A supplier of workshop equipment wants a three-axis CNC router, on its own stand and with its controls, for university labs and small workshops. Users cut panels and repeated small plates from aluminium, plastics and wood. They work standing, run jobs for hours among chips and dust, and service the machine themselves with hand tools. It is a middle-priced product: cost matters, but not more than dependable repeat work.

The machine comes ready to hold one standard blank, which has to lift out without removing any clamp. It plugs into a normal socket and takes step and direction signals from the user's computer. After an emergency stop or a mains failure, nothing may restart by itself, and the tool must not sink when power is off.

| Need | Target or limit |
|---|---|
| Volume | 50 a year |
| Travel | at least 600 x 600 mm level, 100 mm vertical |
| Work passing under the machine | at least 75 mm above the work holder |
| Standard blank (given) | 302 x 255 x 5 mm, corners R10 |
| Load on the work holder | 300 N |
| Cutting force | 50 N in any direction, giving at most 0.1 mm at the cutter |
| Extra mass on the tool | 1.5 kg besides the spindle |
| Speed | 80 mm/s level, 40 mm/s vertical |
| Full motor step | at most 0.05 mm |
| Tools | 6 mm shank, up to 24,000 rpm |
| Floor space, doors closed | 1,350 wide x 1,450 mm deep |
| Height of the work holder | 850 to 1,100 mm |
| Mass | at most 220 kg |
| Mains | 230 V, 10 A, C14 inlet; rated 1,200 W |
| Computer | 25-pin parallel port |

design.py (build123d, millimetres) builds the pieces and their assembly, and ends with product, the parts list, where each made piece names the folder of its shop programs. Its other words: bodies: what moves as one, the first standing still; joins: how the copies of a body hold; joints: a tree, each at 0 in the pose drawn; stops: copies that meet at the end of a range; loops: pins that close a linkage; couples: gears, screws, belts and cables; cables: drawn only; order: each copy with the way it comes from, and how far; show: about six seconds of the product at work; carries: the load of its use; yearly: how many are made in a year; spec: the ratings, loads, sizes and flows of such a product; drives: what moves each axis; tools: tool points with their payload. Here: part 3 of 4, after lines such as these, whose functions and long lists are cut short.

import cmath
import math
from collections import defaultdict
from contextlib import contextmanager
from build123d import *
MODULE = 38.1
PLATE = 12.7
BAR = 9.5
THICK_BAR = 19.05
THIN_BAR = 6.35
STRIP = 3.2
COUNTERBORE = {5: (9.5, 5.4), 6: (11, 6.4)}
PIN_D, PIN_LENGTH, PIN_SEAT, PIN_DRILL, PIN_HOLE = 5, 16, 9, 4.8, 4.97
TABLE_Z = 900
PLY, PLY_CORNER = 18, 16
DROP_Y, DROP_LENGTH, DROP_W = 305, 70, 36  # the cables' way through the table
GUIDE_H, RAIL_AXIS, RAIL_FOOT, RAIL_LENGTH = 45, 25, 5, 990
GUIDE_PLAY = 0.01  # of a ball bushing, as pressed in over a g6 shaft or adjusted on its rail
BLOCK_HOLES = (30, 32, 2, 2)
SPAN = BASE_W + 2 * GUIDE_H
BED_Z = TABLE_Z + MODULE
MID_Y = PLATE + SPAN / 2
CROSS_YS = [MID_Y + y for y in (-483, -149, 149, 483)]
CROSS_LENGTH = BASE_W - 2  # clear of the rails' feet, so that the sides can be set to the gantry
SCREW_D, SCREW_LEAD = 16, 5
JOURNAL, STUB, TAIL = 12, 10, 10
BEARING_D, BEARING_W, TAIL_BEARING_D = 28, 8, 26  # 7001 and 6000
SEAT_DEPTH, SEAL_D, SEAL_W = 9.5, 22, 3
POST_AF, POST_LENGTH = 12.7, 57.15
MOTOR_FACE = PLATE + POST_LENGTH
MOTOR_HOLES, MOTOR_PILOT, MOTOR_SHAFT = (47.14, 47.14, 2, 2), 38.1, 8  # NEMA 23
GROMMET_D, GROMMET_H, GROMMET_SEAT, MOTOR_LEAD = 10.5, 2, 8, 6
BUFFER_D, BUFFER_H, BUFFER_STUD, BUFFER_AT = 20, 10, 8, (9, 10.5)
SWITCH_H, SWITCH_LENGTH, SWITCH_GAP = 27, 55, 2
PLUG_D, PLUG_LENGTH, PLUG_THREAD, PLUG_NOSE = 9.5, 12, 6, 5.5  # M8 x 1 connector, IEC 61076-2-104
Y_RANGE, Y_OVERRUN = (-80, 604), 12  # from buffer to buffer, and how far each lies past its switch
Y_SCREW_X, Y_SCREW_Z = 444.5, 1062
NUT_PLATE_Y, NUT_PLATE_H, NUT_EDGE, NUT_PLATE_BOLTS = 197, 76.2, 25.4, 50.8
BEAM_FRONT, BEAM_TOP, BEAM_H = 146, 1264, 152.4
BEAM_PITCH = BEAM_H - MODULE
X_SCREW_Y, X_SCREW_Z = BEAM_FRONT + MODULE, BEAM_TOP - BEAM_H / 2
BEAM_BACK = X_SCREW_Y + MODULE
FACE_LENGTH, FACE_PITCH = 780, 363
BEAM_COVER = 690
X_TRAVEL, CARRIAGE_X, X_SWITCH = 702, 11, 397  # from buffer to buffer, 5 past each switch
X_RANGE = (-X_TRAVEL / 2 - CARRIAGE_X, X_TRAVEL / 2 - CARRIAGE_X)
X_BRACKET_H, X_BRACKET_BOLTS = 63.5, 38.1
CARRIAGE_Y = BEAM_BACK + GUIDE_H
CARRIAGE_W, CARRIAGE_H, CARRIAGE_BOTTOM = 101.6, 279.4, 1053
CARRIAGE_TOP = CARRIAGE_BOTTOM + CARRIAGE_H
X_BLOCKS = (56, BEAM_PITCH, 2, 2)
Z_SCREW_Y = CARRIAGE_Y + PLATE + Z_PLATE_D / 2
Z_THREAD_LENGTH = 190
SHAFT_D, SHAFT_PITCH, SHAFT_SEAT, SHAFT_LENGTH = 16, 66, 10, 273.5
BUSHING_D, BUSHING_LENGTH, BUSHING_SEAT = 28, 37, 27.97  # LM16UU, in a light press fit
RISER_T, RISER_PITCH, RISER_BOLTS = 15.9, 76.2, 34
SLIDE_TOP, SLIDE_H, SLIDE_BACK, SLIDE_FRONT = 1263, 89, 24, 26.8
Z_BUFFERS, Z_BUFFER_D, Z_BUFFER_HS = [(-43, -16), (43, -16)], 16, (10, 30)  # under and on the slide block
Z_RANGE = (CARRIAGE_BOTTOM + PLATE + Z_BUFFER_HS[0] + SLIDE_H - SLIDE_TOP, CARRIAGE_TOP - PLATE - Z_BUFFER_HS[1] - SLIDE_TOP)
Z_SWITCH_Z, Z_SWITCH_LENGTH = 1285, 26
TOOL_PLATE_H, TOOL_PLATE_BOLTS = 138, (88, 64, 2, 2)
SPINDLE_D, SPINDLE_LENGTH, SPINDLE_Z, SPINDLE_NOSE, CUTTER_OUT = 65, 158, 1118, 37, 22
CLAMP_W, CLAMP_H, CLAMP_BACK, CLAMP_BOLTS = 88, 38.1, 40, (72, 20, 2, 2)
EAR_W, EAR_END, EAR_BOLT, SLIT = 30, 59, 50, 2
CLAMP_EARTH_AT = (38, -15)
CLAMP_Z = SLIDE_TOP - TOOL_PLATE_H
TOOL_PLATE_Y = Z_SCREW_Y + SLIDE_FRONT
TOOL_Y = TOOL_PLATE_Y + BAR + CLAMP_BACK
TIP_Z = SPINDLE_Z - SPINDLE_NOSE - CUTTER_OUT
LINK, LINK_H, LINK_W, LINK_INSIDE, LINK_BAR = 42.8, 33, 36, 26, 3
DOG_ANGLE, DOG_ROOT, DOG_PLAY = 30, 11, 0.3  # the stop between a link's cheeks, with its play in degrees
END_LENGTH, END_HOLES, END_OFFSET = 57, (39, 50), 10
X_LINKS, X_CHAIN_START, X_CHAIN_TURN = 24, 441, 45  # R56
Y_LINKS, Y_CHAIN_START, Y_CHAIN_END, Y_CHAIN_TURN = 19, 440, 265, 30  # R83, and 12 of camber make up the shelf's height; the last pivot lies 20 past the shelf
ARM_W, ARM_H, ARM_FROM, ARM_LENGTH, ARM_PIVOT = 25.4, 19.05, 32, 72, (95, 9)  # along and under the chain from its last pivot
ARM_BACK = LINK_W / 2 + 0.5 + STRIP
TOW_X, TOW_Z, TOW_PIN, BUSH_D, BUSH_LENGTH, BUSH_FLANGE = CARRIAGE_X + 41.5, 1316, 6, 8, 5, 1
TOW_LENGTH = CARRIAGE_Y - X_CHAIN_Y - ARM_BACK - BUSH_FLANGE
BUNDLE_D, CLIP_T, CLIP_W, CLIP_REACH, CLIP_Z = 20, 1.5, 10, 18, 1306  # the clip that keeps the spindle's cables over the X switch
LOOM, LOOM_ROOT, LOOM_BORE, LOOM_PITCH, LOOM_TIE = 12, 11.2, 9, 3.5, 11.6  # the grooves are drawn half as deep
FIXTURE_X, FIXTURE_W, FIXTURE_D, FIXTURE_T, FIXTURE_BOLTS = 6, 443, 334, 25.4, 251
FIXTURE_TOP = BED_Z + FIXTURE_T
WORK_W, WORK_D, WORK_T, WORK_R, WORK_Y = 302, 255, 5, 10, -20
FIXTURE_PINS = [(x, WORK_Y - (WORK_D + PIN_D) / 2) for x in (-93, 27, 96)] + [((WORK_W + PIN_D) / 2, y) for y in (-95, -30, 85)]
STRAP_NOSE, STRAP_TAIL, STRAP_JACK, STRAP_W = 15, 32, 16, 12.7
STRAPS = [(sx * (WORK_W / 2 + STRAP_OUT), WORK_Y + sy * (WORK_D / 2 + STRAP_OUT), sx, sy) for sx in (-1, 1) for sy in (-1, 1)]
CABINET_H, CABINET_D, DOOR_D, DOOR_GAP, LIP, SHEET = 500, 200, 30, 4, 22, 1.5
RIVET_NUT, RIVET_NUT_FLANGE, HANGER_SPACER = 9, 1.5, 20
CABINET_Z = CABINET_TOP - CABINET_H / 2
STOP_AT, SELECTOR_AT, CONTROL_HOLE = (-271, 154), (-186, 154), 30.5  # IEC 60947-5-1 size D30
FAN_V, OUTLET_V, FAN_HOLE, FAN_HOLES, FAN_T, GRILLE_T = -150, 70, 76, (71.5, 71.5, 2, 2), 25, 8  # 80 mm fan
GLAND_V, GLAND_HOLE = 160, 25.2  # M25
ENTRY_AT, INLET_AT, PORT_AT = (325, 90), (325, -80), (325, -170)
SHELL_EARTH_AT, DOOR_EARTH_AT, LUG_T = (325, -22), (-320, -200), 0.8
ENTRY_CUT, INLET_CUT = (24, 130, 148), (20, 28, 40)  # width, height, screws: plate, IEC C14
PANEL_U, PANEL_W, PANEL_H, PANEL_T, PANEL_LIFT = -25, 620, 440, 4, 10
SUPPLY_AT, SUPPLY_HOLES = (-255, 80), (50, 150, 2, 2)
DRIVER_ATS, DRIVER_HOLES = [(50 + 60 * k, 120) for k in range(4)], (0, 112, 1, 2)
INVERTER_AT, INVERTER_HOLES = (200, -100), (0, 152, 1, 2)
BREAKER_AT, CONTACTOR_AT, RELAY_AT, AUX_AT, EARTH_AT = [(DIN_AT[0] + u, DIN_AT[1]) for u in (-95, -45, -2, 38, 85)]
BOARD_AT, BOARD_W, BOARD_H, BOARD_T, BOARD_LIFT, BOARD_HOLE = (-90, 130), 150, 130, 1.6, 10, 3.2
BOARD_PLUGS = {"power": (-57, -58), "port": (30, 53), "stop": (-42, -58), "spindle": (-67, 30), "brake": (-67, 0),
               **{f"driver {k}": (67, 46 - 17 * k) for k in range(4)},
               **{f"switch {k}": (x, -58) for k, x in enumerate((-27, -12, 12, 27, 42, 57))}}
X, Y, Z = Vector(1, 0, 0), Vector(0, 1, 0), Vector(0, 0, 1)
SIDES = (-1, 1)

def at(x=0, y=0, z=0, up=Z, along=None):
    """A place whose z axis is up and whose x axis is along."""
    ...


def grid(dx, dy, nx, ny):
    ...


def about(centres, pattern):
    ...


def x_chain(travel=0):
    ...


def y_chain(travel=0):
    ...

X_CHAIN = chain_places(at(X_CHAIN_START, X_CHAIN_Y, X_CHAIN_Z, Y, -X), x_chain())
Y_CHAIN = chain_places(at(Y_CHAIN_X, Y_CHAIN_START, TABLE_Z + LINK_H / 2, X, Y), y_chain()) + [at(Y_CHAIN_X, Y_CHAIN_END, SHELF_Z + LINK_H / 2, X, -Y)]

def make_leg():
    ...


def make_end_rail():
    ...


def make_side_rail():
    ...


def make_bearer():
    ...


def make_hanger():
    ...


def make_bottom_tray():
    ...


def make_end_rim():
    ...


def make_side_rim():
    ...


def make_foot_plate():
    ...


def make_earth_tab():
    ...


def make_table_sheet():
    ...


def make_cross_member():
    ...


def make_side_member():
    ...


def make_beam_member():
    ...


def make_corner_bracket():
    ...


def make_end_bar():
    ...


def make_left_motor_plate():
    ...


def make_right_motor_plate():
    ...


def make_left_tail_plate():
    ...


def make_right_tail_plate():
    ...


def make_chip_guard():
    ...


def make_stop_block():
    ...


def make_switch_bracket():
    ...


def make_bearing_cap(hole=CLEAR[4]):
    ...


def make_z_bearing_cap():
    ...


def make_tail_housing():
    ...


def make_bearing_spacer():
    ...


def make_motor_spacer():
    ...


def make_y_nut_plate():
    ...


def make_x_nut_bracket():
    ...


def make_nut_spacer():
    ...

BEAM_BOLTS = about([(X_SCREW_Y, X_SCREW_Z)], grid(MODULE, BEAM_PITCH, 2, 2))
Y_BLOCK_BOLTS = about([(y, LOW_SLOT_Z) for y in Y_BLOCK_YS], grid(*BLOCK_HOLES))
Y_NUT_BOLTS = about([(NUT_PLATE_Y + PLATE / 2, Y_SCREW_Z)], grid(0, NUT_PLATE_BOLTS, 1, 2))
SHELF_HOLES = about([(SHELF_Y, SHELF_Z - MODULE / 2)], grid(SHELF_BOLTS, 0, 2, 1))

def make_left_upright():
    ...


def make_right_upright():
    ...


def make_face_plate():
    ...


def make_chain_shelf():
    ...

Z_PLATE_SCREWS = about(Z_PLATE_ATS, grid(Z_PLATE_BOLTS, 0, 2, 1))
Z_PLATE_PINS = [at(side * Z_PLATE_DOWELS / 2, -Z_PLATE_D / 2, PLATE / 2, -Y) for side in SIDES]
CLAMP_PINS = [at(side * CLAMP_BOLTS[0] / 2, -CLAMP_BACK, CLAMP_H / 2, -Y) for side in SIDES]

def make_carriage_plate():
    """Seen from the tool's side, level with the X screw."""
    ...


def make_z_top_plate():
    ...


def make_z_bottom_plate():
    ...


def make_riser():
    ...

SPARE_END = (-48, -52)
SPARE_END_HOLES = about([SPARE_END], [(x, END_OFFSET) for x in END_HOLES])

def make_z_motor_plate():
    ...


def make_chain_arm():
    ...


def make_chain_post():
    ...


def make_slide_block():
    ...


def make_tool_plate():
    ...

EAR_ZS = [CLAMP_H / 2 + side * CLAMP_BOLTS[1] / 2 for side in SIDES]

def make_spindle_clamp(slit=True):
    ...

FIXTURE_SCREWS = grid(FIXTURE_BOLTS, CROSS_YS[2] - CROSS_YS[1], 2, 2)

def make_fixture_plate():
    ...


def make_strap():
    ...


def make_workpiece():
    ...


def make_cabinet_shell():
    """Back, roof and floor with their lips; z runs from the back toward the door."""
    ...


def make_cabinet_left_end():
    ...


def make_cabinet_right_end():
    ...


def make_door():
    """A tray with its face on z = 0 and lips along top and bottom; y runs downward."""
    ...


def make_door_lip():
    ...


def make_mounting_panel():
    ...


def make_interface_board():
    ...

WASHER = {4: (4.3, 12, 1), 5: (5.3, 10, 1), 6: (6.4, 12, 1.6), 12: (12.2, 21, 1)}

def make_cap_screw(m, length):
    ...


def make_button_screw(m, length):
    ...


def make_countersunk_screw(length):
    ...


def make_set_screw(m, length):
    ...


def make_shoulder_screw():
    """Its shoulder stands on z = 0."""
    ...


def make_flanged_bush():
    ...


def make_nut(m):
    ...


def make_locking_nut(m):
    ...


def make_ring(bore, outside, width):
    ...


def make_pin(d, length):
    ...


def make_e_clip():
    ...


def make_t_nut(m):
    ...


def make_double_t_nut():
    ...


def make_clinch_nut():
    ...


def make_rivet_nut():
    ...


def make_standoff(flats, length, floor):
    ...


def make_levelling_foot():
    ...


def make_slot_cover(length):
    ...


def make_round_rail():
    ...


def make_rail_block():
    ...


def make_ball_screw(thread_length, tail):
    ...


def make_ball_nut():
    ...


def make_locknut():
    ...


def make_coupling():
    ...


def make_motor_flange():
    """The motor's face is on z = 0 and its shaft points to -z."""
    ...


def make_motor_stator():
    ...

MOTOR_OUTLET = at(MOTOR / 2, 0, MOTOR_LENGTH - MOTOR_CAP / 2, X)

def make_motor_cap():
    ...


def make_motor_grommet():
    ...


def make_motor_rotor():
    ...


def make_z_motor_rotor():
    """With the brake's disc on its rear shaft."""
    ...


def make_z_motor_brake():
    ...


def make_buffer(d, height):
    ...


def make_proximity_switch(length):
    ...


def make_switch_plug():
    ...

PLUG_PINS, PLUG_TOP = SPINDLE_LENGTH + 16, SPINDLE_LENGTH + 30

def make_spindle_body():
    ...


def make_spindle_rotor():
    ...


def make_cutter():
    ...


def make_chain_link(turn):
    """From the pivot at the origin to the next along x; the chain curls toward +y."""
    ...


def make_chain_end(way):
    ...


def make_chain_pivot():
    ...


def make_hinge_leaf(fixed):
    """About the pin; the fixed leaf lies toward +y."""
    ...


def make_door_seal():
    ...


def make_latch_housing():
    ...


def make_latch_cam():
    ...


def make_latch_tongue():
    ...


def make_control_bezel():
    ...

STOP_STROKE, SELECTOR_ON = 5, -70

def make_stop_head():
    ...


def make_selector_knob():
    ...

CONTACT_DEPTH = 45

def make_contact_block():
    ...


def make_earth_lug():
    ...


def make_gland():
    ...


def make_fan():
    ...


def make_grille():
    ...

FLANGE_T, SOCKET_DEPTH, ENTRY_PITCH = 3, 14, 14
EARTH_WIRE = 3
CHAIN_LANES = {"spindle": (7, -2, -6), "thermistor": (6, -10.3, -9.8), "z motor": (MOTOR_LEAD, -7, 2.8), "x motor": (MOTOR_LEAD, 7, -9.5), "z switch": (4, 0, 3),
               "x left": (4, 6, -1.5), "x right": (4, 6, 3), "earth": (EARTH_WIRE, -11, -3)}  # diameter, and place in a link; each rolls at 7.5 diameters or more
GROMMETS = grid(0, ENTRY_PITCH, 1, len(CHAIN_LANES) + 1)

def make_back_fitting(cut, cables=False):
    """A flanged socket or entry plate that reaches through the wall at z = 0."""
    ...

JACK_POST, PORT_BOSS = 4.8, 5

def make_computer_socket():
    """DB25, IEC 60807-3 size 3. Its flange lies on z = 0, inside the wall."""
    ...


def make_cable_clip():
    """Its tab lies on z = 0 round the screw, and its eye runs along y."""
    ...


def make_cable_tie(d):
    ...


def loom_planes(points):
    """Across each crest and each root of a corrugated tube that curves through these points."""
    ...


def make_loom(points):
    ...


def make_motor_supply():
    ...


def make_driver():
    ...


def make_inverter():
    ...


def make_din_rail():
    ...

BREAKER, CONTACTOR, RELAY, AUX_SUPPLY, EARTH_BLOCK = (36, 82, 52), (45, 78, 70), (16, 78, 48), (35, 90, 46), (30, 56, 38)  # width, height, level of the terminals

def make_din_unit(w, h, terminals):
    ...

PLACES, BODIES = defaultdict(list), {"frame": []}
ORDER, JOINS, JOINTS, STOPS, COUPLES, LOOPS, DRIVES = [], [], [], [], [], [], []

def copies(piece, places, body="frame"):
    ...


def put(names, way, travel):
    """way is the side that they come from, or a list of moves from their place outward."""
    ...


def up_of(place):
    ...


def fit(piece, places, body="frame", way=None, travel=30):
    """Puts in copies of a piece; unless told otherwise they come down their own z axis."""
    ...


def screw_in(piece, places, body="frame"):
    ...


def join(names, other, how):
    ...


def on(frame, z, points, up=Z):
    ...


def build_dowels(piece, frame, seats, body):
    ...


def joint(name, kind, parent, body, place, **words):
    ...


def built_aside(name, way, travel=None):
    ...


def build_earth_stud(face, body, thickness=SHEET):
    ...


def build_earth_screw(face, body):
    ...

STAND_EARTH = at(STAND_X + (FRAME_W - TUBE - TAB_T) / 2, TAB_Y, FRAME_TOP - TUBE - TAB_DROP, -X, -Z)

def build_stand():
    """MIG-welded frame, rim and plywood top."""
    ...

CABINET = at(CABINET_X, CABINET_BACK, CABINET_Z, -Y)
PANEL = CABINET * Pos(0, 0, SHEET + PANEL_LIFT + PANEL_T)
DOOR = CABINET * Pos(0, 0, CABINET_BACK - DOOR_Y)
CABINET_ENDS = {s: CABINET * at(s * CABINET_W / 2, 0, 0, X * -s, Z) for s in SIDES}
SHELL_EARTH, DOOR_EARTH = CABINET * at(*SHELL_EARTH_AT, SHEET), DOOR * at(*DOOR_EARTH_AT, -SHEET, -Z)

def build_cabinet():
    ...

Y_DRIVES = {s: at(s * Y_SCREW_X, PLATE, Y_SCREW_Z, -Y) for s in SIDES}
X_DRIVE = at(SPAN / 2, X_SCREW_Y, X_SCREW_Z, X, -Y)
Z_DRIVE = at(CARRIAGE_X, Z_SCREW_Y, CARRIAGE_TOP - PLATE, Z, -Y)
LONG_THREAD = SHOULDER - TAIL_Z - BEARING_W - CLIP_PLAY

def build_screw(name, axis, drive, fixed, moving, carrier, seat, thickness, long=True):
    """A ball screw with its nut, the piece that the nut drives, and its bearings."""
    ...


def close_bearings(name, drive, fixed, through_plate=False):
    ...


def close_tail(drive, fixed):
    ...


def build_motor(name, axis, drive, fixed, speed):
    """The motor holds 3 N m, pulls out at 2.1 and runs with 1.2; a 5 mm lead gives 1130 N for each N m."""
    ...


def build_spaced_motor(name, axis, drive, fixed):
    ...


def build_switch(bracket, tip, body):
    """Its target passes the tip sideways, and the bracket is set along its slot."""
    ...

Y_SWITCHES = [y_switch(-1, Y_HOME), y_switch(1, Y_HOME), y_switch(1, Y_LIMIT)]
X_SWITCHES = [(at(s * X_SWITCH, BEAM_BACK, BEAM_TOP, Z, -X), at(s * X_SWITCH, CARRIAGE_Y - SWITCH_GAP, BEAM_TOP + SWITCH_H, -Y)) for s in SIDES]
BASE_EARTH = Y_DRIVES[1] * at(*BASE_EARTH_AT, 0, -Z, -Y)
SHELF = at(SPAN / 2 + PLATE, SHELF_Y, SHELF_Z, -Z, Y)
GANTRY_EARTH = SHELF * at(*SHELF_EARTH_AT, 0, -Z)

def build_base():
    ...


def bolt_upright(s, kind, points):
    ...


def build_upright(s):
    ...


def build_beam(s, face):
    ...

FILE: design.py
def build_gantry():
    """Beams and uprights are bolted up on the bench, where all four lie on their flush fronts, and are then set on both rails at once.
    The left side of the base follows the gantry's width in its slots."""
    face = at(0, BEAM_FRONT, X_SCREW_Z, -Y)
    with built_aside("portal", Z, 200):
        right = build_upright(1)
        for s in SIDES:
            build_beam(s, face)
            bolt_upright(1, "Button screw M8x30", [(y, z) for y, z in BEAM_BOLTS if s * (z - X_SCREW_Z) > 0])
        with built_aside("x screw", -X, 60):
            build_screw("x screw", "x", X_DRIVE, "gantry", "carriage", "X nut bracket", at(CARRIAGE_X + THICK_BAR / 2, X_SCREW_Y, X_SCREW_Z, -X), THICK_BAR)
        join(close_bearings("x screw", X_DRIVE, "gantry"), right, "press")
        build_upright(-1)
        bolt_upright(-1, "Button screw M8x30", BEAM_BOLTS)
        close_tail(X_DRIVE, "gantry")
    for s in SIDES:
        bolt_upright(s, "Cap screw M5x16", Y_BLOCK_BOLTS)
    for s in SIDES:
        fit("Nut spacer", at(s * SPAN / 2, NUT_PLATE_Y + PLATE / 2, Y_SCREW_Z, X * -s, Z), "gantry", -Y, 70)
        bolt_upright(s, "Cap screw M6x40", Y_NUT_BOLTS)
    with built_aside("shelf", X, 30):
        fit("Chain shelf", SHELF, "gantry", X)
        build_earth_stud(GANTRY_EARTH, "gantry", STRIP)
    screw_in("Cap screw M5x30", [at(SPAN / 2 + PLATE + STRIP, y, z, X) for y, z in SHELF_HOLES], "gantry")
    for s, (y, z) in zip(SIDES, SHELF_HOLES):
        fit("Locking nut M5", at(SPAN / 2, y, z, -X), "gantry", [X * -16, Y * 40 * s, Z * 220])
    for switch in X_SWITCHES:
        build_switch(*switch, "gantry")
    fit("Face plate", face, "gantry")
    screw_in("Button screw M5x12", on(face, STRIP, grid(FACE_PITCH, BEAM_PITCH, 3, 2)), "gantry")
    joint("x", "slide", "gantry", "carriage", at(CARRIAGE_X, BEAM_BACK + RAIL_AXIS, BEAM_TOP - MODULE / 2, X), range=X_RANGE)


SPINDLE = at(CARRIAGE_X, TOOL_Y, SPINDLE_Z)
Z_SWITCH = at(CARRIAGE_X, CARRIAGE_Y + PLATE, Z_SWITCH_Z, -Y)

TOW = at(TOW_X, CARRIAGE_Y - TOW_LENGTH, TOW_Z, -Y)
CLIP = at(CARRIAGE_X + CARRIAGE_W / 2, CARRIAGE_Y + PLATE / 2, CLIP_Z, X, Z)
SLIDE_EARTH = Pos(CARRIAGE_X, TOOL_Y, CLAMP_Z) * at(*CLAMP_EARTH_AT, CLAMP_H, Z, Y)


def build_z_plate(piece, place, way):
    with built_aside(piece.lower(), way, 50):
        plate, = fit(piece, place, "carriage")
        build_dowels(plate, place, Z_PLATE_PINS, "carriage")
    return plate


def build_carriage():
    plate, column = at(CARRIAGE_X, CARRIAGE_Y, X_SCREW_Z, Y, -X), at(CARRIAGE_X, Z_SCREW_Y)
    shafts, block_z, motor_z = grid(SHAFT_PITCH, 0, 2, 1), SLIDE_TOP - SLIDE_H, CARRIAGE_TOP + POST_LENGTH
    fit("Carriage plate", plate, "carriage")
    screw_in("Cap screw M5x16", on(plate, PLATE - COUNTERBORE[5][1], about(grid(*X_BLOCKS), grid(*BLOCK_HOLES))), "carriage")
    screw_in("Cap screw M6x20", on(plate, PLATE - COUNTERBORE[6][1], grid(0, X_BRACKET_BOLTS, 1, 2)), "carriage")
    fit("Short proximity switch", Z_SWITCH, "carriage", travel=15)
    fit("Switch nut", Z_SWITCH * Pos(0, 0, PLATE), "carriage", travel=SWITCH_LENGTH)
    with built_aside("z unit", Y, 40):
        build_screw("z screw", "z", Z_DRIVE, "carriage", "slide", "Slide block", column * Pos(0, 0, block_z), SLIDE_H, long=False)
        lower = fit("Lower Z buffer", on(column, block_z, Z_BUFFERS, -Z), "slide")
        upper = fit("Upper Z buffer", on(column, SLIDE_TOP, Z_BUFFERS), "slide")
        ends = [column * Pos(0, 0, z) for z in (CARRIAGE_TOP - PLATE, CARRIAGE_BOTTOM)]
        top = build_z_plate("Z top plate", ends[0], Z)
        join(close_bearings("z screw", Z_DRIVE, "carriage", through_plate=True), top, "press")
        fit("Guide shaft", on(column, CARRIAGE_BOTTOM + PLATE - SHAFT_SEAT, shafts), "carriage", -Z, CARRIAGE_H)
        bottom = build_z_plate("Z bottom plate", ends[1], -Z)
        for s in SIDES:
            screw_in("Set screw M6x10", [end * at(s * ((SHAFT_PITCH + SHAFT_D - GUIDE_PLAY) / 2 + 10), 0, PLATE / 2, X * s) for end in ends], "carriage")
    STOPS.extend({"joint": "z", "at": end, "between": pair} for end, pair in zip(Z_RANGE, ([lower[0], bottom], [upper[0], top])))
    screw_in("Button screw M6x25", on(plate, 0, Z_PLATE_SCREWS, -Z), "carriage")
    fit("Riser", [column * at(s * RISER_PITCH / 2, 0, CARRIAGE_TOP, Z, Y) for s in SIDES], "carriage")
    with built_aside("z motor", Z, 40):
        fit("Z motor plate", column * Pos(0, 0, motor_z - THIN_BAR), "carriage")
        screw_in("Cap screw M5x20", build_motor("z screw", "z", Z_DRIVE, "carriage", 40), "carriage")
        fit("Spare chain end", column * at(*SPARE_END, motor_z + LINK_H / 2, Y, -X), "carriage", Z)
        screw_in("Button screw M5x50", on(column, motor_z + LINK_H, SPARE_END_HOLES), "carriage")
        fit("Locking nut M5", on(column, motor_z - THIN_BAR, grid(*MOTOR_HOLES) + SPARE_END_HOLES, -Z), "carriage")
    screw_in("Cap screw M5x65", on(column, motor_z, grid(RISER_PITCH, RISER_BOLTS, 2, 2)), "carriage")
    fit("Chain post", TOW * Pos(0, 0, -TOW_LENGTH), "carriage")
    with built_aside("chain arm", -Y, 30):
        arm, = fit("Chain arm", X_CHAIN[-1] * at(ARM_FROM + ARM_LENGTH / 2, LINK_H / 2 + STRIP, ARM_BACK, -Y, -X), "x chain end")
        join(fit("Flanged bush", TOW, "x chain end", Y), arm, "press")
    fit("Shoulder screw", TOW, "carriage")
    fit("Cable clip", CLIP, "carriage")
    screw_in("Button screw M4x8", CLIP * Pos(0, 0, CLIP_T), "carriage")
    joint("z", "slide", "carriage", "slide", column * Pos(SHAFT_PITCH / 2, 0, block_z), range=Z_RANGE)


def build_tool():
    plate, collar = at(CARRIAGE_X, TOOL_PLATE_Y, CLAMP_Z, Y, -X), at(CARRIAGE_X, TOOL_Y, CLAMP_Z)
    with built_aside("tool mount", Y, 30):
        clamp, = fit("Spindle clamp", collar, "slide")
        build_dowels(clamp, collar, CLAMP_PINS, "slide")
        build_earth_screw(SLIDE_EARTH, "slide")
        fit("Tool plate", plate, "slide", -Y)
        screw_in("Cap screw M6x12", on(plate, COUNTERBORE[6][1], about([(0, CLAMP_H / 2)], grid(*CLAMP_BOLTS)), -Z), "slide")
    screw_in("Cap screw M6x20", on(plate, BAR, about([(0, TOOL_PLATE_H - SLIDE_H / 2)], grid(*TOOL_PLATE_BOLTS))), "slide")
    body, rotor = put(copies("Spindle motor", SPINDLE, "slide") + copies("Spindle rotor", SPINDLE, "spindle"), Z, 100)
    screw_in("Cap screw M6x30", [at(CARRIAGE_X + EAR_W / 2, TOOL_Y + EAR_BOLT, CLAMP_Z + z, X) for z in EAR_ZS], "slide")
    join([clamp], body, "clamp")
    join(fit("Cutter", at(CARRIAGE_X, TOOL_Y, TIP_Z), "spindle", -Z), rotor, "clamp")  # collet and nut are drawn as one with the rotor
    joint("spindle", "hinge", "slide", "spindle", SPINDLE)
    DRIVES.append({"joint": "spindle", "by": [body, rotor], "rated": 0.16, "peak": 0.16, "speed": 144000, "brake": False})  # as the inverter limits it


def pivot_angles(headings):
    return [b - a for a, b in zip([0] + headings, headings)]


def build_chain(axis, link, shape, turn, places, fixed, end, stroke):
    """Gives the body of each link and of the moving end. At that stroke the fewest links lie flat."""
    drawn = pivot_angles(shape())
    first = next(k for k, angle in enumerate(pivot_angles(shape(stroke))) if angle)
    bodies = [f"{axis} link {k + 1}" if k >= first else fixed for k in range(len(places) - 1)] + [end]  # links that never lift have no hinge
    fit("Chain fixed end", places[0], fixed, Z)
    for place, body in zip(places, bodies):
        fit("Chain moving end" if body == end else link, place, body, place.x_axis.direction, 32)
        fit("Chain pivot", place, body, travel=6)
        fit("Chain pivot", place * Rot(180, 0, 0), body, travel=6)
    for k in range(first, len(drawn)):
        joint(bodies[k], "hinge", bodies[k - 1], bodies[k], places[k], range=[-drawn[k] - DOG_PLAY * (k > first), turn - drawn[k] + DOG_PLAY], limp=True)
    return bodies


def chain_screws(end, way, depth=0, flip=1):
    """Places on the two bolts of an end bracket, so deep under its top."""
    return [end * at(way * x, way * (depth - LINK_H / 2), END_OFFSET, Y * (-way * flip)) for x in END_HOLES]


def bolt_chains():
    screw_in("Cap screw M5x40", chain_screws(X_CHAIN[0], -1), "gantry")
    screw_in("Cap screw M5x80", chain_screws(Y_CHAIN[0], -1))
    fit("Washer M5", chain_screws(Y_CHAIN[0], -1, LINK_H + 2 * PLY, -1), travel=12)
    fit("Locking nut M5", chain_screws(Y_CHAIN[0], -1, LINK_H + 2 * PLY + WASHER[5][2], -1), travel=60)
    for end, body in ((X_CHAIN[-1], "x chain end"), (Y_CHAIN[-1], "gantry")):
        screw_in("Cap screw M5x45", chain_screws(end, 1), body)
        fit("Locking nut M5", chain_screws(end, 1, LINK_H + STRIP, -1), body, travel=10)
    for pair, pin in (([X_LINK_BODIES[-1], "carriage"], TOW * Pos(0, 0, BUSH_LENGTH / 2)), (Y_LINK_BODIES[-2:], Y_CHAIN[-1])):
        LOOPS.append({"between": pair, "at": pin.position, "axis": up_of(pin)})


def build_fixture():
    fixture = at(FIXTURE_X, MID_Y, BED_Z)
    straps = [fixture * at(x, y, FIXTURE_T + WORK_T, Z, Vector(sx, sy, 0)) for x, y, sx, sy in STRAPS]
    with built_aside("fixture", Z, 20):
        plate, = fit("Fixture plate", fixture)
        join(fit("Locating pin", on(fixture, FIXTURE_T - PIN_SEAT, FIXTURE_PINS)), plate, "press")
    screw_in("Countersunk screw M5x35", on(fixture, FIXTURE_T, FIXTURE_SCREWS))
    fit("Workpiece", fixture * Pos(0, WORK_Y, FIXTURE_T))
    fit("Strap", straps)
    screw_in("Set screw M4x12", [strap * Pos(STRAP_JACK, 0, 12 - WORK_T) for strap in straps])
    screw_in("Cap screw M5x20", [strap * Pos(0, 0, THIN_BAR) for strap in straps])


def build_plugs():
    for switches, body in ((Y_SWITCHES, "frame"), (X_SWITCHES, "gantry")):
        fit("Switch plug", [tip * Pos(0, 0, SWITCH_LENGTH) for _, tip in switches], body, travel=PLUG_LENGTH)
    fit("Switch plug", Z_SWITCH * Pos(0, 0, Z_SWITCH_LENGTH), "carriage", [Y * -PLUG_LENGTH, X * -120, Z * 60])


build_stand()
build_cabinet()
build_base()
build_fixture()
build_gantry()
build_carriage()
build_tool()
X_LINK_BODIES = build_chain("x", "Chain link", x_chain, X_CHAIN_TURN, X_CHAIN, "gantry", "x chain end", X_RANGE[1])
Y_LINK_BODIES = build_chain("y", "Y chain link", y_chain, Y_CHAIN_TURN, Y_CHAIN, "frame", "gantry", Y_RANGE[0])
bolt_chains()
build_spaced_motor("x screw", "x", X_DRIVE, "gantry")
build_plugs()


# ---------------------------------------------------------------- cables

def run(body, d, *corners, sweep=4):
    """A cable's way through these corners, each rounded to so many diameters as there is room for."""
    corners = [Vector(corner) for corner in corners]
    ways = [(b - a).normalized() for a, b in zip(corners, corners[1:])]
    wanted = [0] + [sweep * d * math.tan(math.radians(u.get_angle(v)) / 2) for u, v in zip(ways, ways[1:])] + [0]
    room = [min(1, 0.98 * (b - a).length / (s + t or 1)) for a, b, s, t in zip(corners, corners[1:], wanted, wanted[1:])]
    points = [[body, corners[0], ways[0]]]
    for k in range(1, len(corners) - 1):
        tangent = wanted[k] * min(room[k - 1], room[k])
        points += [[body, corners[k] - ways[k - 1] * tangent, ways[k - 1]], [body, corners[k] + ways[k] * tangent, ways[k]]]
    return points + [[body, corners[-1], ways[-1]]]


def flow(body, first, points, last):
    """A cable that hangs in a free curve through these points, from one heading to another."""
    points = [Vector(point) for point in points]
    chords = [b - a for a, b in zip(points, points[1:])]
    headings = [(u / u.dot(u) + v / v.dot(v)).normalized() for u, v in zip(chords, chords[1:])]
    return [[body, point, heading] for point, heading in zip(points, [first, *headings, last])]


def beside(way, u, v):
    """The same way, u and v off its middle."""
    points, across = [], Z
    for body, point, heading in way:
        across = (across - heading * across.dot(heading)).normalized()
        points.append([body, point + across * v + heading.cross(across) * u, heading])
    return points


def spot(frame, x=0, y=0, z=0):
    return (frame * Pos(x, y, z)).position


def cable(d, colour, way):
    return {"d": d, "finish": colour + " plastic", "through": way}


def terminal(unit, u, v, height):
    return spot(PANEL, unit[0] + u, unit[1] + v, height)


def plug(name):
    return terminal(BOARD_AT, *BOARD_PLUGS[name], BOARD_LIFT + BOARD_T)


def din_terminal(place, size, u, row):
    return terminal(place, u, row * 0.39 * size[1], size[2])


def before(point, y):
    return Vector(point.X, y, point.Z)


def wire(d, colour, start, end, y):
    """From one terminal on the panel to another, through the plane at y."""
    return cable(d, colour, run("frame", d, start, before(start, y), before(end, y), end))


def in_chain(places, bodies, y, z):
    return [[body, spot(place, LINK / 2, y, z), place.x_axis.direction] for place, body in zip(places[:-1], bodies)]


def lead_of(drive):
    return spot(drive * Pos(0, 0, MOTOR_FACE) * MOTOR_OUTLET)


def tail_of(switch):
    return spot(switch[1], z=SWITCH_LENGTH + PLUG_LENGTH)


def lug_of(stud):
    return spot(stud, 12, 0, 4)


def earth_terminal(k):
    return din_terminal(EARTH_AT, EARTH_BLOCK, *grid(7, 2, 4, 2)[k])


def motor_terminal(k):
    return terminal(DRIVER_ATS[k], -7, -36, 86)


X_LOOM = [(553, 166, 1110), (561, 144, 1152), (578, 137, 1206), (602, 126, 1224), (636, 124, 1217), (657, 130, 1201), (662, 141, 1190)]
Z_LOOM = [(25, 184, 1353), (31, 190, 1374), (30, 199, 1402), (25, 220, 1444), (18, 244, 1468), (12, 263, 1480)]
LEFT_LOOM = [(-470, 14, 916), (-504, 3, 910), (-527, -35, 908), (-514, -70, 917), (-460, -115, 961), (-421, -142, 1005), (-403, -152, 1050)]
RIGHT_LOOM = [(512, -5, 920), (495, -66, 934), (497, -110, 949), (504, -133, 971), (501, -146, 1005), (495, -151, 1035), (487, -152, 1054)]
BEAM_LOOP = [(554, 158, 1096), (563, 128, 1124), (566, 120, 1168), (556, 131, 1219), (533, 144, 1258)]
ARM_LOOP = (90, -15, 20)  # over the arm's eye, from the chain's last pivot
CARRIAGE_LOOP = [(76, 306, 1309), (84, 324, 1268), (118, 338, 1238)]  # slack for the slide
SPINDLE_ARCH = [(130, 352, 1378), (92, 352, 1415), (48, 358, 1424), (15, 374, 1385)]
WRAP = [(598, 28, 725), (642, 6, 754), (650, -18, 820), (636, -25, 880), (600, -8, 912), (562, 110, 910), (542, 180, 909)]
BUNDLE = {"spindle": (0, 0), "thermistor": (8.3, -3.5), "z motor": (8.5, 3), "z switch": (3.5, 7.2), "earth": (-0.2, 7.5)}  # places beside the orange loom
BUNDLE_MIDDLE = (3, 0.7)


def in_loom(piece, body, points, tied=False):
    """Puts a corrugated loom on a lead, and gives the lead's way through it."""
    planes = loom_planes(points)
    ORDER.append({"put": copies(piece, at(), body), "in_place": "threaded"})
    if tied:
        ORDER.append({"put": copies("Loom tie", planes[-4].location, body), "in_place": "tied"})
    return [[body, plane.origin, plane.z_dir] for plane in planes[:-4:8] + planes[-1:]]


def tie_bundle(way, *points):
    for k in points:
        body, middle, heading = beside(way, *BUNDLE_MIDDLE)[k]
        ORDER.append({"put": copies("Cable tie", Plane(middle, x_dir=way[k][1] - middle, z_dir=heading).location, body), "in_place": "tied"})


def to_spindle():
    """From the chain arm over the X switch to the clip, down in a loop and over to the spindle's plug."""
    eye = spot(CLIP, CLIP_REACH, 0, BUNDLE_D / 2 + 1) - X * BUNDLE_MIDDLE[0]
    over_arm = ["x chain end", spot(X_CHAIN[-1], *ARM_LOOP), Vector(1, 2, 0).normalized()]
    return ([over_arm, ["carriage", eye - Y * CLIP_W, Y]] + flow("carriage", Y, [eye + Y * CLIP_W / 2, *CARRIAGE_LOOP], Vector(4, 1, 0).normalized())
            + flow("slide", Vector(-1, 0, 2).normalized(), [*SPINDLE_ARCH, spot(SPINDLE, z=PLUG_TOP + 10)], -Z))


def to_x_switch(s, shelf):
    """Up the right upright and along the beam; the left lead lies in the slot, under its cover."""
    tail, lift = tail_of(X_SWITCHES[s > 0]), 4.5 * (s > 0)
    lying, slot_y, mouth = (BEAM_FRONT + 33, BEAM_TOP + 2.3 + lift), BEAM_BACK - MODULE / 2, BEAM_COVER / 2
    dive = [(mouth + 34, *lying), (mouth + 20, slot_y, lying[1] + 2), (mouth + 6, slot_y, BEAM_TOP - 8)]
    along = [(tail.X + 32, *lying)] if s > 0 else dive + [(-x, y, z) for x, y, z in dive[:0:-1]] + [(tail.X + 8, lying[0], BEAM_TOP + 10)]
    return run("gantry", 4, shelf, before(shelf, 160 - lift), (514 + lift, 146, 1140), (514 + lift, 146, 1225), (524 + lift, *lying), *along, before(tail, 180), tail)


def chain_cables():
    """Through the entry plate: the stand's earth, and the rest up through the table and along the Y chain; five go on along the X chain."""
    starts = {"spindle": terminal(INVERTER_AT, 26, -58, 70), "thermistor": terminal(INVERTER_AT, 6, -58, 70), "z motor": motor_terminal(1), "x motor": motor_terminal(0),
              "z switch": plug("switch 2"), "x left": plug("switch 0"), "x right": plug("switch 1"), "earth": earth_terminal(7)}
    entries = [spot(CABINET, u, v) for u, v in about([ENTRY_AT], GROMMETS)]
    start, entry, lug = earth_terminal(6), entries[-1], lug_of(STAND_EARTH)
    cables = [cable(EARTH_WIRE, "green", run("frame", EARTH_WIRE, start, before(start, -8), before(entry, -8), before(entry, lug.Y), lug - X * 40, lug))]
    beam_loop, tool_loop = flow("gantry", Vector(1, -4, 1).normalized(), BEAM_LOOP, Vector(-4, 1, 4).normalized()), to_spindle()
    tie_bundle(beam_loop, 2, 4)
    tie_bundle(tool_loop, 6)
    for k, ((name, (d, y, z)), entry) in enumerate(zip(CHAIN_LANES.items(), entries)):
        foot, plane = spot(Y_CHAIN[0], -END_LENGTH, y, z), -64 + 7 * k
        way = run("frame", d, starts[name], before(starts[name], plane), before(entry, plane), before(entry, 210),
                  (foot.X, DROP_Y - y, entry.Z + 60), before(foot, DROP_Y - y), foot)
        way += in_chain(Y_CHAIN, Y_LINK_BODIES, y, z)
        shelf = ["gantry", spot(Y_CHAIN[-1], END_LENGTH, y, z), -Y]
        if name in ("x left", "x right"):
            cables.append(cable(d, "dark grey", way + to_x_switch(1 if name == "x right" else -1, shelf[1])))
            continue
        way.append(shelf)
        if name == "x motor":
            cables.append(cable(d, "black", way + in_loom("X loom", "gantry", X_LOOM) + [["gantry", lead_of(X_DRIVE), Y]]))
            continue
        if name == "earth":
            lug = lug_of(GANTRY_EARTH)
            cables.append(cable(d, "green", way + [["gantry", lug, -Z]]))
            way = [["gantry", lug, Z]]
        rise = beside(beam_loop, *BUNDLE[name])[name == "earth":] + [["gantry", spot(X_CHAIN[0], -END_LENGTH, y, z), -X]]
        head = ["x chain end", spot(X_CHAIN[-1], END_LENGTH, y, z), X_CHAIN[-1].x_axis.direction]
        way += rise + in_chain(X_CHAIN, X_LINK_BODIES, y, z) + [head]
        last = beside(tool_loop, *BUNDLE[name])
        if name == "z motor":
            cables.append(cable(d, "black", way + in_loom("Z loom", "carriage", Z_LOOM) + [["carriage", lead_of(Z_DRIVE), Y]]))
        elif name == "z switch":
            over_arm = ["x chain end", spot(X_CHAIN[-1], END_LENGTH + 14, -3, ARM_BACK), Y]
            drop = flow("carriage", Vector(-1, 1, -3).normalized(), [(20, 202, 1312), spot(Z_SWITCH, z=Z_SWITCH_LENGTH + PLUG_LENGTH)], Y)
            cables.append(cable(d, "dark grey", way + [over_arm] + drop))
        elif name == "earth":
            lug = lug_of(SLIDE_EARTH)
            cables.append(cable(d, "green", way + last[:-1] + [["slide", lug + Z * 125, -Z], ["slide", lug, -Z]]))
        else:
            pins = ["slide", last[-1][1] - Z * (PLUG_TOP + 10 - PLUG_PINS), -Z]
            cables.append(cable(d, "orange" if name == "spindle" else "white", way + last + [pins]))
            if name == "spindle":
                cables += [cable(LOOM, "orange", [shelf] + rise), cable(LOOM, "orange", [head] + last + [pins])]
    return cables


def base_cables():
    """Y motors, Y switches and the base's earth: out through the gland, in one spiral wrap onto the table, and on from there."""
    gland = spot(CABINET_ENDS[1], CABINET_D / 2, GLAND_V, 12)
    wrap = [["frame", gland, X]] + flow("frame", X, [gland + X * 40, *WRAP], Vector(-1, 3, 0).normalized())
    slot_y, slot_z, lying = CROSS_YS[0] - MODULE / 2, BED_Z - MODULE / 2, TABLE_Z + 6
    home_left, home_right, limit = (tail_of(switch) for switch in Y_SWITCHES)
    lug = lug_of(BASE_EARTH)

    def in_slot(depth, rise):
        return [(x, slot_y + depth, slot_z + rise) for x in (505, 455, -462)]

    def to_switch(tail, x, y=36):
        return [(x, y, tail.Z + 16), tail + Z * 16, tail]

    ways = [(MOTOR_LEAD, motor_terminal(2), (-3.2, 2.8), [(470, 210, lying), (492, 90, lying), *in_slot(8, -1.8)], ("Left loom", LEFT_LOOM, Y_DRIVES[-1])),
            (MOTOR_LEAD, motor_terminal(3), (3.2, 2.8), [(486, 200, lying + 7), (538, 110, lying), (538, 76, lying + 2)], ("Right loom", RIGHT_LOOM, Y_DRIVES[1])),
            (4, plug("switch 3"), (-4.1, -2.6), [(482, 195, lying), (500, 90, lying + 7), *in_slot(7.2, 3.6), (-490, 36, 940), *to_switch(home_left, -490)], None),
            (4, plug("switch 4"), (0, -4.5), [(488, 190, lying), (506, 60, lying), (490, 36, 940), *to_switch(home_right, 490)], None),
            (4, plug("switch 5"), (4.1, -2.6), [(475, 270, lying - 3.5), (490, 960, lying - 3.5), *to_switch(limit, 490, 960)], None),
            (EARTH_WIRE, earth_terminal(5), (0, -0.8), [(494, 186, lying), (511, 66, lying), (490, 43, 940), (490, 43, lug.Z), before(lug, 43), lug], None)]
    cables = [cable(16, "grey", wrap)]
    for k, (d, start, lane, corners, loom) in enumerate(ways):
        inside, plane = beside(wrap, *lane), -14 - 7 * k
        first, (_, last, heading) = inside[0][1], inside[-1]
        way = run("frame", d, start, before(start, plane), before(first - X * 80, plane), first - X * 30, first)[:-1] + inside
        way += run("frame", d, last, last + heading * 6 * d, *corners, sweep=12)[1:]
        if loom:
            piece, points, drive = loom
            way += in_loom(piece, "frame", points, tied=True) + [["frame", lead_of(drive), -X]]
        cables.append(cable(d, "green" if d == EARTH_WIRE else "dark grey", way))
    return cables


def cabinet_wires():
    def breaker(u, row): return din_terminal(BREAKER_AT, BREAKER, u, row)
    def contactor(u, row): return din_terminal(CONTACTOR_AT, CONTACTOR, u, row)
    def control(u, row): return din_terminal(AUX_AT, AUX_SUPPLY, u, row)
    def supply(u): return terminal(SUPPLY_AT, u, -100, 18)
    def inverter(u): return terminal(INVERTER_AT, u, -58, 70)
    def relay(u, row): return din_terminal(RELAY_AT, RELAY, u, row)
    def opener(place, v): return spot(DOOR, place[0] - 7, place[1] + v, -SHEET - CONTACT_DEPTH)
    def closer(place, v): return spot(DOOR, place[0] + 7, place[1] + v, -SHEET - CONTACT_DEPTH)
    def on_door(start, end): return cable(2, "red", run("door", 2, start, before(start, -36), before(end, -36), end))

    def to_door(d, colour, start, end, v):
        """In a loop by the hinges."""
        sense = math.copysign(1, end.Z - CABINET_Z - v)
        way = run("frame", d, start, before(start, -8), spot(CABINET, -335, v - 70 * sense, 150), spot(CABINET, -335, v - 45 * sense, 150))
        return cable(d, colour, way + run("door", d, spot(DOOR, -335, v + 45 * sense, -40), spot(DOOR, -335, v + 70 * sense, -40), before(end, -30), end))

    inlet, port = spot(CABINET, *INLET_AT, SOCKET_DEPTH), spot(CABINET, *PORT_AT, SOCKET_DEPTH)
    fan = spot(CABINET_ENDS[-1], CABINET_D / 2 + 40, -FAN_V, SHEET + FAN_T / 2)
    wires = [wire(6, "black", inlet + Z * 5, breaker(0, -1), -72), wire(3, "green", inlet - Z * 7, earth_terminal(4), -20),
             wire(6, "black", breaker(-8, 1), contactor(-12, 1), 0), wire(5, "black", breaker(8, 1), control(0, -1), -8),
             wire(5, "black", contactor(-12, -1), supply(-48), -16), wire(6, "black", contactor(0, -1), inverter(-30), -24),
             wire(3, "green", earth_terminal(1), supply(-34), -30), wire(3, "green", earth_terminal(2), inverter(-18), 10), wire(3, "green", earth_terminal(3), lug_of(SHELL_EARTH), -32),
             wire(3, "red", control(-10, 1), plug("power"), 20), wire(2, "red", control(10, 1), fan + Z * 2, -40), wire(2, "black", control(14, 1), fan - Z * 2, -44),
             wire(3, "blue", plug("spindle"), inverter(-6), -36), wire(4, "grey", port, plug("port"), -46),
             wire(3, "blue", contactor(0, 1), plug("stop"), 8), wire(3, "blue", contactor(12, -1), control(0, 1), 2),
             to_door(3, "red", control(-5, 1), opener(STOP_AT, -12), 20), on_door(opener(STOP_AT, 12), opener(SELECTOR_AT, 12)),
             to_door(3, "red", relay(4, -1), opener(SELECTOR_AT, -12), 0), wire(2, "blue", relay(-4, -1), control(5, 1), 14),  # at OFF the relay's coil picks up
             to_door(3, "red", relay(-4, 1), opener(STOP_AT, 12), 30), wire(2, "red", relay(4, 1), relay(4, -1), 36),  # its own contact holds it
             on_door(opener(SELECTOR_AT, -12), closer(SELECTOR_AT, 12)), to_door(3, "red", contactor(12, 1), closer(SELECTOR_AT, -12), 10),  # at ON it feeds the contactor
             wire(2, "red", contactor(12, 1), motor_terminal(1), 12), wire(2, "black", plug("brake"), motor_terminal(1), 16),  # to the brake's two cores, which part from the Z lead at its driver
             to_door(3, "green", earth_terminal(0), lug_of(DOOR_EARTH), -30)]
    for k, driver in enumerate(DRIVER_ATS):
        wires += [wire(5, "red", supply(10 * k), terminal(driver, -7, -16, 86), -4 - 6 * k), wire(3, "grey", plug(f"driver {k}"), terminal(driver, -7, 30, 86), 2 - 4 * k)]
    return wires


CABLES = chain_cables() + base_cables() + cabinet_wires()


# ---------------------------------------------------------------- at work

def show():
    down = FIXTURE_TOP + WORK_T + 0.1 - TIP_Z  # the cutter stays just above the work
    stations = [(0, 0, 0), (X_RANGE[0], Y_RANGE[0], Z_RANGE[1]), (-130, 15, 0), (-130, 15, down), (110, 15, down), (110, 200, down), (-130, 200, down), (-130, 15, down),
                (-130, 15, Z_RANGE[1]), (X_RANGE[1], Y_RANGE[1], Z_RANGE[1])]
    steps = [{"move": {"selector": SELECTOR_ON}, "seconds": 0.3}]
    for start, end in zip(stations, stations[1:]):
        parts = math.ceil(max(abs(b - a) for a, b in zip(start, end)) / 30)
        for part in range(1, parts + 1):
            move = {axis: a + (b - a) * part / parts for axis, a, b in zip("xyz", start, end)}
            for axis, shape, bodies in (("x", x_chain, X_LINK_BODIES), ("y", y_chain, Y_LINK_BODIES)):
                headings = shape(move[axis])
                steepest = next(k for k, heading in enumerate(headings) if heading > 80)
                for k, (body, now, drawn) in enumerate(zip(bodies, pivot_angles(headings)[:-1], pivot_angles(shape()))):
                    if "link" in body and k != steepest:
                        move[body] = now - drawn
            steps.append({"move": {**move, "spindle": -90 * len(steps)}, "seconds": 0.09, "steady": True})
    return steps


# ---------------------------------------------------------------- assembly

def placed(piece, shape):
    return [place * shape for place in PLACES[piece]]


if __name__ == "__main__":
    assembly = Compound(children=[
        *placed("Leg", make_leg()),  # Leg
        *placed("End rail", make_end_rail()),  # End rail
        *placed("Side rail", make_side_rail()),  # Side rail
        *placed("Bearer", make_bearer()),  # Bearer
        *placed("Hanger", make_hanger()),  # Hanger
        *placed("Foot plate", make_foot_plate()),  # Foot plate
        *placed("Earth tab", make_earth_tab()),  # Earth tab
        *placed("End rim", make_end_rim()),  # End rim
        *placed("Side rim", make_side_rim()),  # Side rim
        *placed("Table sheet", make_table_sheet()),  # Table sheet
        *placed("Cross member", make_cross_member()),  # Cross member
        *placed("Side member", make_side_member()),  # Side member
        *placed("Beam member", make_beam_member()),  # Beam member
        *placed("Corner bracket", make_corner_bracket()),  # Corner bracket
        *placed("End bar", make_end_bar()),  # End bar
        *placed("Left motor plate", make_left_motor_plate()),  # Left motor plate
        *placed("Right motor plate", make_right_motor_plate()),  # Right motor plate
        *placed("Left tail plate", make_left_tail_plate()),  # Left tail plate
        *placed("Right tail plate", make_right_tail_plate()),  # Right tail plate
        *placed("Stop block", make_stop_block()),  # Stop block
        *placed("Switch bracket", make_switch_bracket()),  # Switch bracket
        *placed("Chip guard", make_chip_guard()),  # Chip guard
        *placed("Bearing cap", make_bearing_cap()),  # Bearing cap
        *placed("Z bearing cap", make_z_bearing_cap()),  # Z bearing cap
        *placed("Tail housing", make_tail_housing()),  # Tail housing
        *placed("Bearing spacer", make_bearing_spacer()),  # Bearing spacer
        *placed("Motor spacer", make_motor_spacer()),  # Motor spacer
        *placed("Y nut plate", make_y_nut_plate()),  # Y nut plate
        *placed("X nut bracket", make_x_nut_bracket()),  # X nut bracket
        *placed("Nut spacer", make_nut_spacer()),  # Nut spacer
        *placed("Left upright", make_left_upright()),  # Left upright
        *placed("Right upright", make_right_upright()),  # Right upright

        *placed("Face plate", make_face_plate()),  # Face plate
        *placed("Chain shelf", make_chain_shelf()),  # Chain shelf
        *placed("Carriage plate", make_carriage_plate()),  # Carriage plate
        *placed("Z top plate", make_z_top_plate()),  # Z top plate
        *placed("Z bottom plate", make_z_bottom_plate()),  # Z bottom plate
        *placed("Riser", make_riser()),  # Riser
        *placed("Z motor plate", make_z_motor_plate()),  # Z motor plate
        *placed("Chain arm", make_chain_arm()),  # Chain arm
        *placed("Chain post", make_chain_post()),  # Chain post
        *placed("Slide block", make_slide_block()),  # Slide block
        *placed("Tool plate", make_tool_plate()),  # Tool plate
        *placed("Spindle clamp", make_spindle_clamp()),  # Spindle clamp
        *placed("Fixture plate", make_fixture_plate()),  # Fixture plate
        *placed("Strap", make_strap()),  # Strap
        *placed("Bottom tray", make_bottom_tray()),  # Bottom tray
        *placed("Cabinet shell", make_cabinet_shell()),  # Cabinet shell
        *placed("Cabinet left end", make_cabinet_left_end()),  # Cabinet left end
        *placed("Cabinet right end", make_cabinet_right_end()),  # Cabinet right end
        *placed("Door", make_door()),  # Door
        *placed("Door lip", make_door_lip()),  # Door lip
        *placed("Mounting panel", make_mounting_panel()),  # Mounting panel
        *placed("Interface board", make_interface_board()),  # Interface board
        *placed("Round rail", make_round_rail()),  # Round rail
        *placed("Rail block", make_rail_block()),  # Rail block
        *placed("Guide shaft", make_pin(SHAFT_D - GUIDE_PLAY, SHAFT_LENGTH)),  # Guide shaft
        *placed("Ball bushing", make_ring(SHAFT_D, BUSHING_D, BUSHING_LENGTH)),  # Ball bushing
        *placed("Ball screw", make_ball_screw(LONG_THREAD, tail=True)),  # Ball screw
        *placed("Ball nut", make_ball_nut()),  # Ball nut
        *placed("Z ball screw", make_ball_screw(Z_THREAD_LENGTH, tail=False)),  # Z ball screw
        *placed("Z ball nut", make_ball_nut()),  # Z ball nut
        *placed("Thrust bearing inner ring", make_ring(JOURNAL, 17.1, BEARING_W)),  # Thrust bearing inner ring
        *placed("Thrust bearing outer ring", make_ring(17.2, BEARING_D, BEARING_W)),  # Thrust bearing outer ring
        *placed("Tail bearing inner ring", make_ring(TAIL, 15.1, BEARING_W)),  # Tail bearing inner ring
        *placed("Tail bearing outer ring", make_ring(15.7, TAIL_BEARING_D, BEARING_W)),  # Tail bearing outer ring
        *placed("Tail clip", make_e_clip()),  # Tail clip
        *placed("Shaft seal", make_ring(SCREW_D, SEAL_D + 0.2, SEAL_W)),  # Shaft seal
        *placed("Locknut", make_locknut()),  # Locknut
        *placed("Coupling", make_coupling()),  # Coupling
        *placed("Motor flange", make_motor_flange()),  # Motor flange
        *placed("Motor stator", make_motor_stator()),  # Motor stator
        *placed("Motor end cap", make_motor_cap()),  # Motor end cap
        *placed("Motor grommet", make_motor_grommet()),  # Motor grommet
        *placed("Motor rotor", make_motor_rotor()),  # Motor rotor
        *placed("Z motor flange", make_motor_flange()),  # Z motor flange
        *placed("Z motor stator", make_motor_stator()),  # Z motor stator
        *placed("Z motor end cap", make_motor_cap()),  # Z motor end cap
        *placed("Z motor grommet", make_motor_grommet()),  # Z motor grommet
        *placed("Z motor brake", make_z_motor_brake()),  # Z motor brake
        *placed("Z motor rotor", make_z_motor_rotor()),  # Z motor rotor
        *placed("Buffer", make_buffer(BUFFER_D, BUFFER_H)),  # Buffer
        *placed("Lower Z buffer", make_buffer(Z_BUFFER_D, Z_BUFFER_HS[0])),  # Lower Z buffer
        *placed("Upper Z buffer", make_buffer(Z_BUFFER_D, Z_BUFFER_HS[1])),  # Upper Z buffer
        *placed("Proximity switch", make_proximity_switch(SWITCH_LENGTH)),  # Proximity switch
        *placed("Short proximity switch", make_proximity_switch(Z_SWITCH_LENGTH)),  # Short proximity switch
        *placed("Switch nut", make_nut(12)),  # Switch nut
        *placed("Switch washer", make_ring(*WASHER[12])),  # Switch washer
        *placed("Switch plug", make_switch_plug()),  # Switch plug
        *placed("Spindle motor", make_spindle_body()),  # Spindle motor
        *placed("Spindle rotor", make_spindle_rotor()),  # Spindle rotor
        *placed("Cutter", make_cutter()),  # Cutter
        *placed("Chain link", make_chain_link(X_CHAIN_TURN)),  # Chain link
        *placed("Y chain link", make_chain_link(Y_CHAIN_TURN)),  # Y chain link
        *placed("Chain fixed end", make_chain_end(-1)),  # Chain fixed end
        *placed("Chain moving end", make_chain_end(1)),  # Chain moving end
        *placed("Chain pivot", make_chain_pivot()),  # Chain pivot
        *placed("Spare chain end", make_chain_end(-1)),  # Spare chain end
        *placed("Flanged bush", make_flanged_bush()),  # Flanged bush
        *placed("Shoulder screw", make_shoulder_screw()),  # Shoulder screw
        *placed("Cable clip", make_cable_clip()),  # Cable clip
        *placed("Cable tie", make_cable_tie(BUNDLE_D)),  # Cable tie
        *placed("Loom tie", make_cable_tie(LOOM_TIE)),  # Loom tie
        *placed("X loom", make_loom(X_LOOM)),  # X loom
        *placed("Z loom", make_loom(Z_LOOM)),  # Z loom
        *placed("Left loom", make_loom(LEFT_LOOM)),  # Left loom
        *placed("Right loom", make_loom(RIGHT_LOOM)),  # Right loom
        *placed("Slot cover", make_slot_cover(CROSS_LENGTH)),  # Slot cover
        *placed("Beam slot cover", make_slot_cover(BEAM_COVER)),  # Beam slot cover
        *placed("Levelling foot", make_levelling_foot()),  # Levelling foot
        *placed("Hinge body leaf", make_hinge_leaf(True)),  # Hinge body leaf
        *placed("Hinge door leaf", make_hinge_leaf(False)),  # Hinge door leaf
        *placed("Door seal", make_door_seal()),  # Door seal
        *placed("Latch housing", make_latch_housing()),  # Latch housing
        *placed("Latch cam", make_latch_cam()),  # Latch cam
        *placed("Latch tongue", make_latch_tongue()),  # Latch tongue
        *placed("Latch nut", make_nut(19)),  # Latch nut
        *placed("Stop bezel", make_control_bezel()),  # Stop bezel
        *placed("Stop head", make_stop_head()),  # Stop head
        *placed("Selector bezel", make_control_bezel()),  # Selector bezel
        *placed("Selector knob", make_selector_knob()),  # Selector knob
        *placed("Contact block", make_contact_block()),  # Contact block
        *placed("Cable gland", make_gland()),  # Cable gland
        *placed("Gland nut", make_nut(25)),  # Gland nut
        *placed("Cable entry plate", make_back_fitting(ENTRY_CUT, cables=True)),  # Cable entry plate
        *placed("Mains inlet", make_back_fitting(INLET_CUT)),  # Mains inlet
        *placed("Computer socket", make_computer_socket()),  # Computer socket
        *placed("Jack post", make_standoff(5, JACK_POST, 0.8)),  # Jack post
        *placed("Fan", make_fan()),  # Fan
        *placed("Filter grille", make_grille()),  # Filter grille
        *placed("Motor supply", make_motor_supply()),  # Motor supply
        *placed("Stepper driver", make_driver()),  # Stepper driver
        *placed("Inverter", make_inverter()),  # Inverter
        *placed("DIN rail", make_din_rail()),  # DIN rail
        *placed("Breaker", make_din_unit(*BREAKER)),  # Breaker
        *placed("Contactor", make_din_unit(*CONTACTOR)),  # Contactor
        *placed("Reset relay", make_din_unit(*RELAY)),  # Reset relay
        *placed("Control supply", make_din_unit(*AUX_SUPPLY)),  # Control supply
        *placed("Earth block", make_din_unit(*EARTH_BLOCK)),  # Earth block
        *placed("Panel spacer", make_ring(6.4, 12, PANEL_LIFT)),  # Panel spacer
        *placed("Board standoff", make_standoff(5.5, BOARD_LIFT, 3)),  # Board standoff
        *placed("T-nut M5", make_t_nut(5)),  # T-nut M5
        *placed("T-nut M8", make_t_nut(8)),  # T-nut M8
        *placed("Double T-nut", make_double_t_nut()),  # Double T-nut
        *placed("Clinch nut M4", make_clinch_nut()),  # Clinch nut M4
        *placed("Rivet nut", make_rivet_nut()),  # Rivet nut
        *placed("Hanger spacer", make_ring(6.4, 16, HANGER_SPACER)),  # Hanger spacer
        *placed("Workpiece", make_workpiece()),  # Workpiece
        *placed("Locating pin", make_pin(PIN_D, PIN_LENGTH)),  # Locating pin
        *placed("Dowel", make_pin(PIN_D, PIN_LENGTH)),  # Dowel
        *placed("Nut M3", make_nut(3)),  # Nut M3
        *placed("Nut M4", make_nut(4)),  # Nut M4
        *placed("Locking nut M4", make_locking_nut(4)),  # Locking nut M4
        *placed("Locking nut M5", make_locking_nut(5)),  # Locking nut M5
        *placed("Nut M6", make_nut(6)),  # Nut M6
        *placed("Nut M10", make_nut(10)),  # Nut M10
        *placed("Earth stud", make_button_screw(4, 10)),  # Earth stud
        *placed("Earth screw", make_button_screw(4, 8)),  # Earth screw
        *placed("Earth lock washer", make_ring(WASHER[4][0], 8, LUG_T)),  # Earth lock washer
        *placed("Earth lug", make_earth_lug()),  # Earth lug
        *placed("Keeper washer", make_ring(*WASHER[4])),  # Keeper washer
        *placed("Washer M5", make_ring(*WASHER[5])),  # Washer M5
        *placed("Washer M6", make_ring(*WASHER[6])),  # Washer M6
        *placed("Button screw M3x6", make_button_screw(3, 6)),  # Button screw M3x6
        *placed("Button screw M3x8", make_button_screw(3, 8)),  # Button screw M3x8
        *placed("Button screw M4x8", make_button_screw(4, 8)),  # Button screw M4x8
        *placed("Button screw M4x10", make_button_screw(4, 10)),  # Button screw M4x10
        *placed("Button screw M4x16", make_button_screw(4, 16)),  # Button screw M4x16
        *placed("Button screw M4x40", make_button_screw(4, 40)),  # Button screw M4x40
        *placed("Button screw M5x12", make_button_screw(5, 12)),  # Button screw M5x12
        *placed("Button screw M5x50", make_button_screw(5, 50)),  # Button screw M5x50
        *placed("Button screw M6x25", make_button_screw(6, 25)),  # Button screw M6x25
        *placed("Button screw M8x16", make_button_screw(8, 16)),  # Button screw M8x16
        *placed("Button screw M8x25", make_button_screw(8, 25)),  # Button screw M8x25
        *placed("Button screw M8x30", make_button_screw(8, 30)),  # Button screw M8x30
        *placed("Button screw M8x40", make_button_screw(8, 40)),  # Button screw M8x40
        *placed("Cap screw M4x16", make_cap_screw(4, 16)),  # Cap screw M4x16
        *placed("Cap screw M4x20", make_cap_screw(4, 20)),  # Cap screw M4x20
        *placed("Cap screw M5x12", make_cap_screw(5, 12)),  # Cap screw M5x12
        *placed("Cap screw M5x16", make_cap_screw(5, 16)),  # Cap screw M5x16
        *placed("Cap screw M5x20", make_cap_screw(5, 20)),  # Cap screw M5x20
        *placed("Cap screw M5x30", make_cap_screw(5, 30)),  # Cap screw M5x30
        *placed("Cap screw M5x40", make_cap_screw(5, 40)),  # Cap screw M5x40
        *placed("Cap screw M5x45", make_cap_screw(5, 45)),  # Cap screw M5x45
        *placed("Cap screw M5x65", make_cap_screw(5, 65)),  # Cap screw M5x65
        *placed("Cap screw M5x80", make_cap_screw(5, 80)),  # Cap screw M5x80
        *placed("Cap screw M6x12", make_cap_screw(6, 12)),  # Cap screw M6x12
        *placed("Cap screw M6x20", make_cap_screw(6, 20)),  # Cap screw M6x20
        *placed("Cap screw M6x30", make_cap_screw(6, 30)),  # Cap screw M6x30
        *placed("Cap screw M6x40", make_cap_screw(6, 40)),  # Cap screw M6x40
        *placed("Cap screw M6x80", make_cap_screw(6, 80)),  # Cap screw M6x80
        *placed("Countersunk screw M5x35", make_countersunk_screw(35)),  # Countersunk screw M5x35
        *placed("Set screw M4x12", make_set_screw(4, 12)),  # Set screw M4x12
        *placed("Set screw M6x10", make_set_screw(6, 10)),  # Set screw M6x10
    ])

BAR_STOCK, STEEL, BEARING_STEEL, MOTOR_IRON = "aluminium 6061-T6", "mild steel S235", "bearing steel 100Cr6", "electrical steel M400-50A"
STEPPER = "hybrid stepper motor 60 x 100, NEMA 23 flange, 3 N m, 3.5 A, for 48 V"
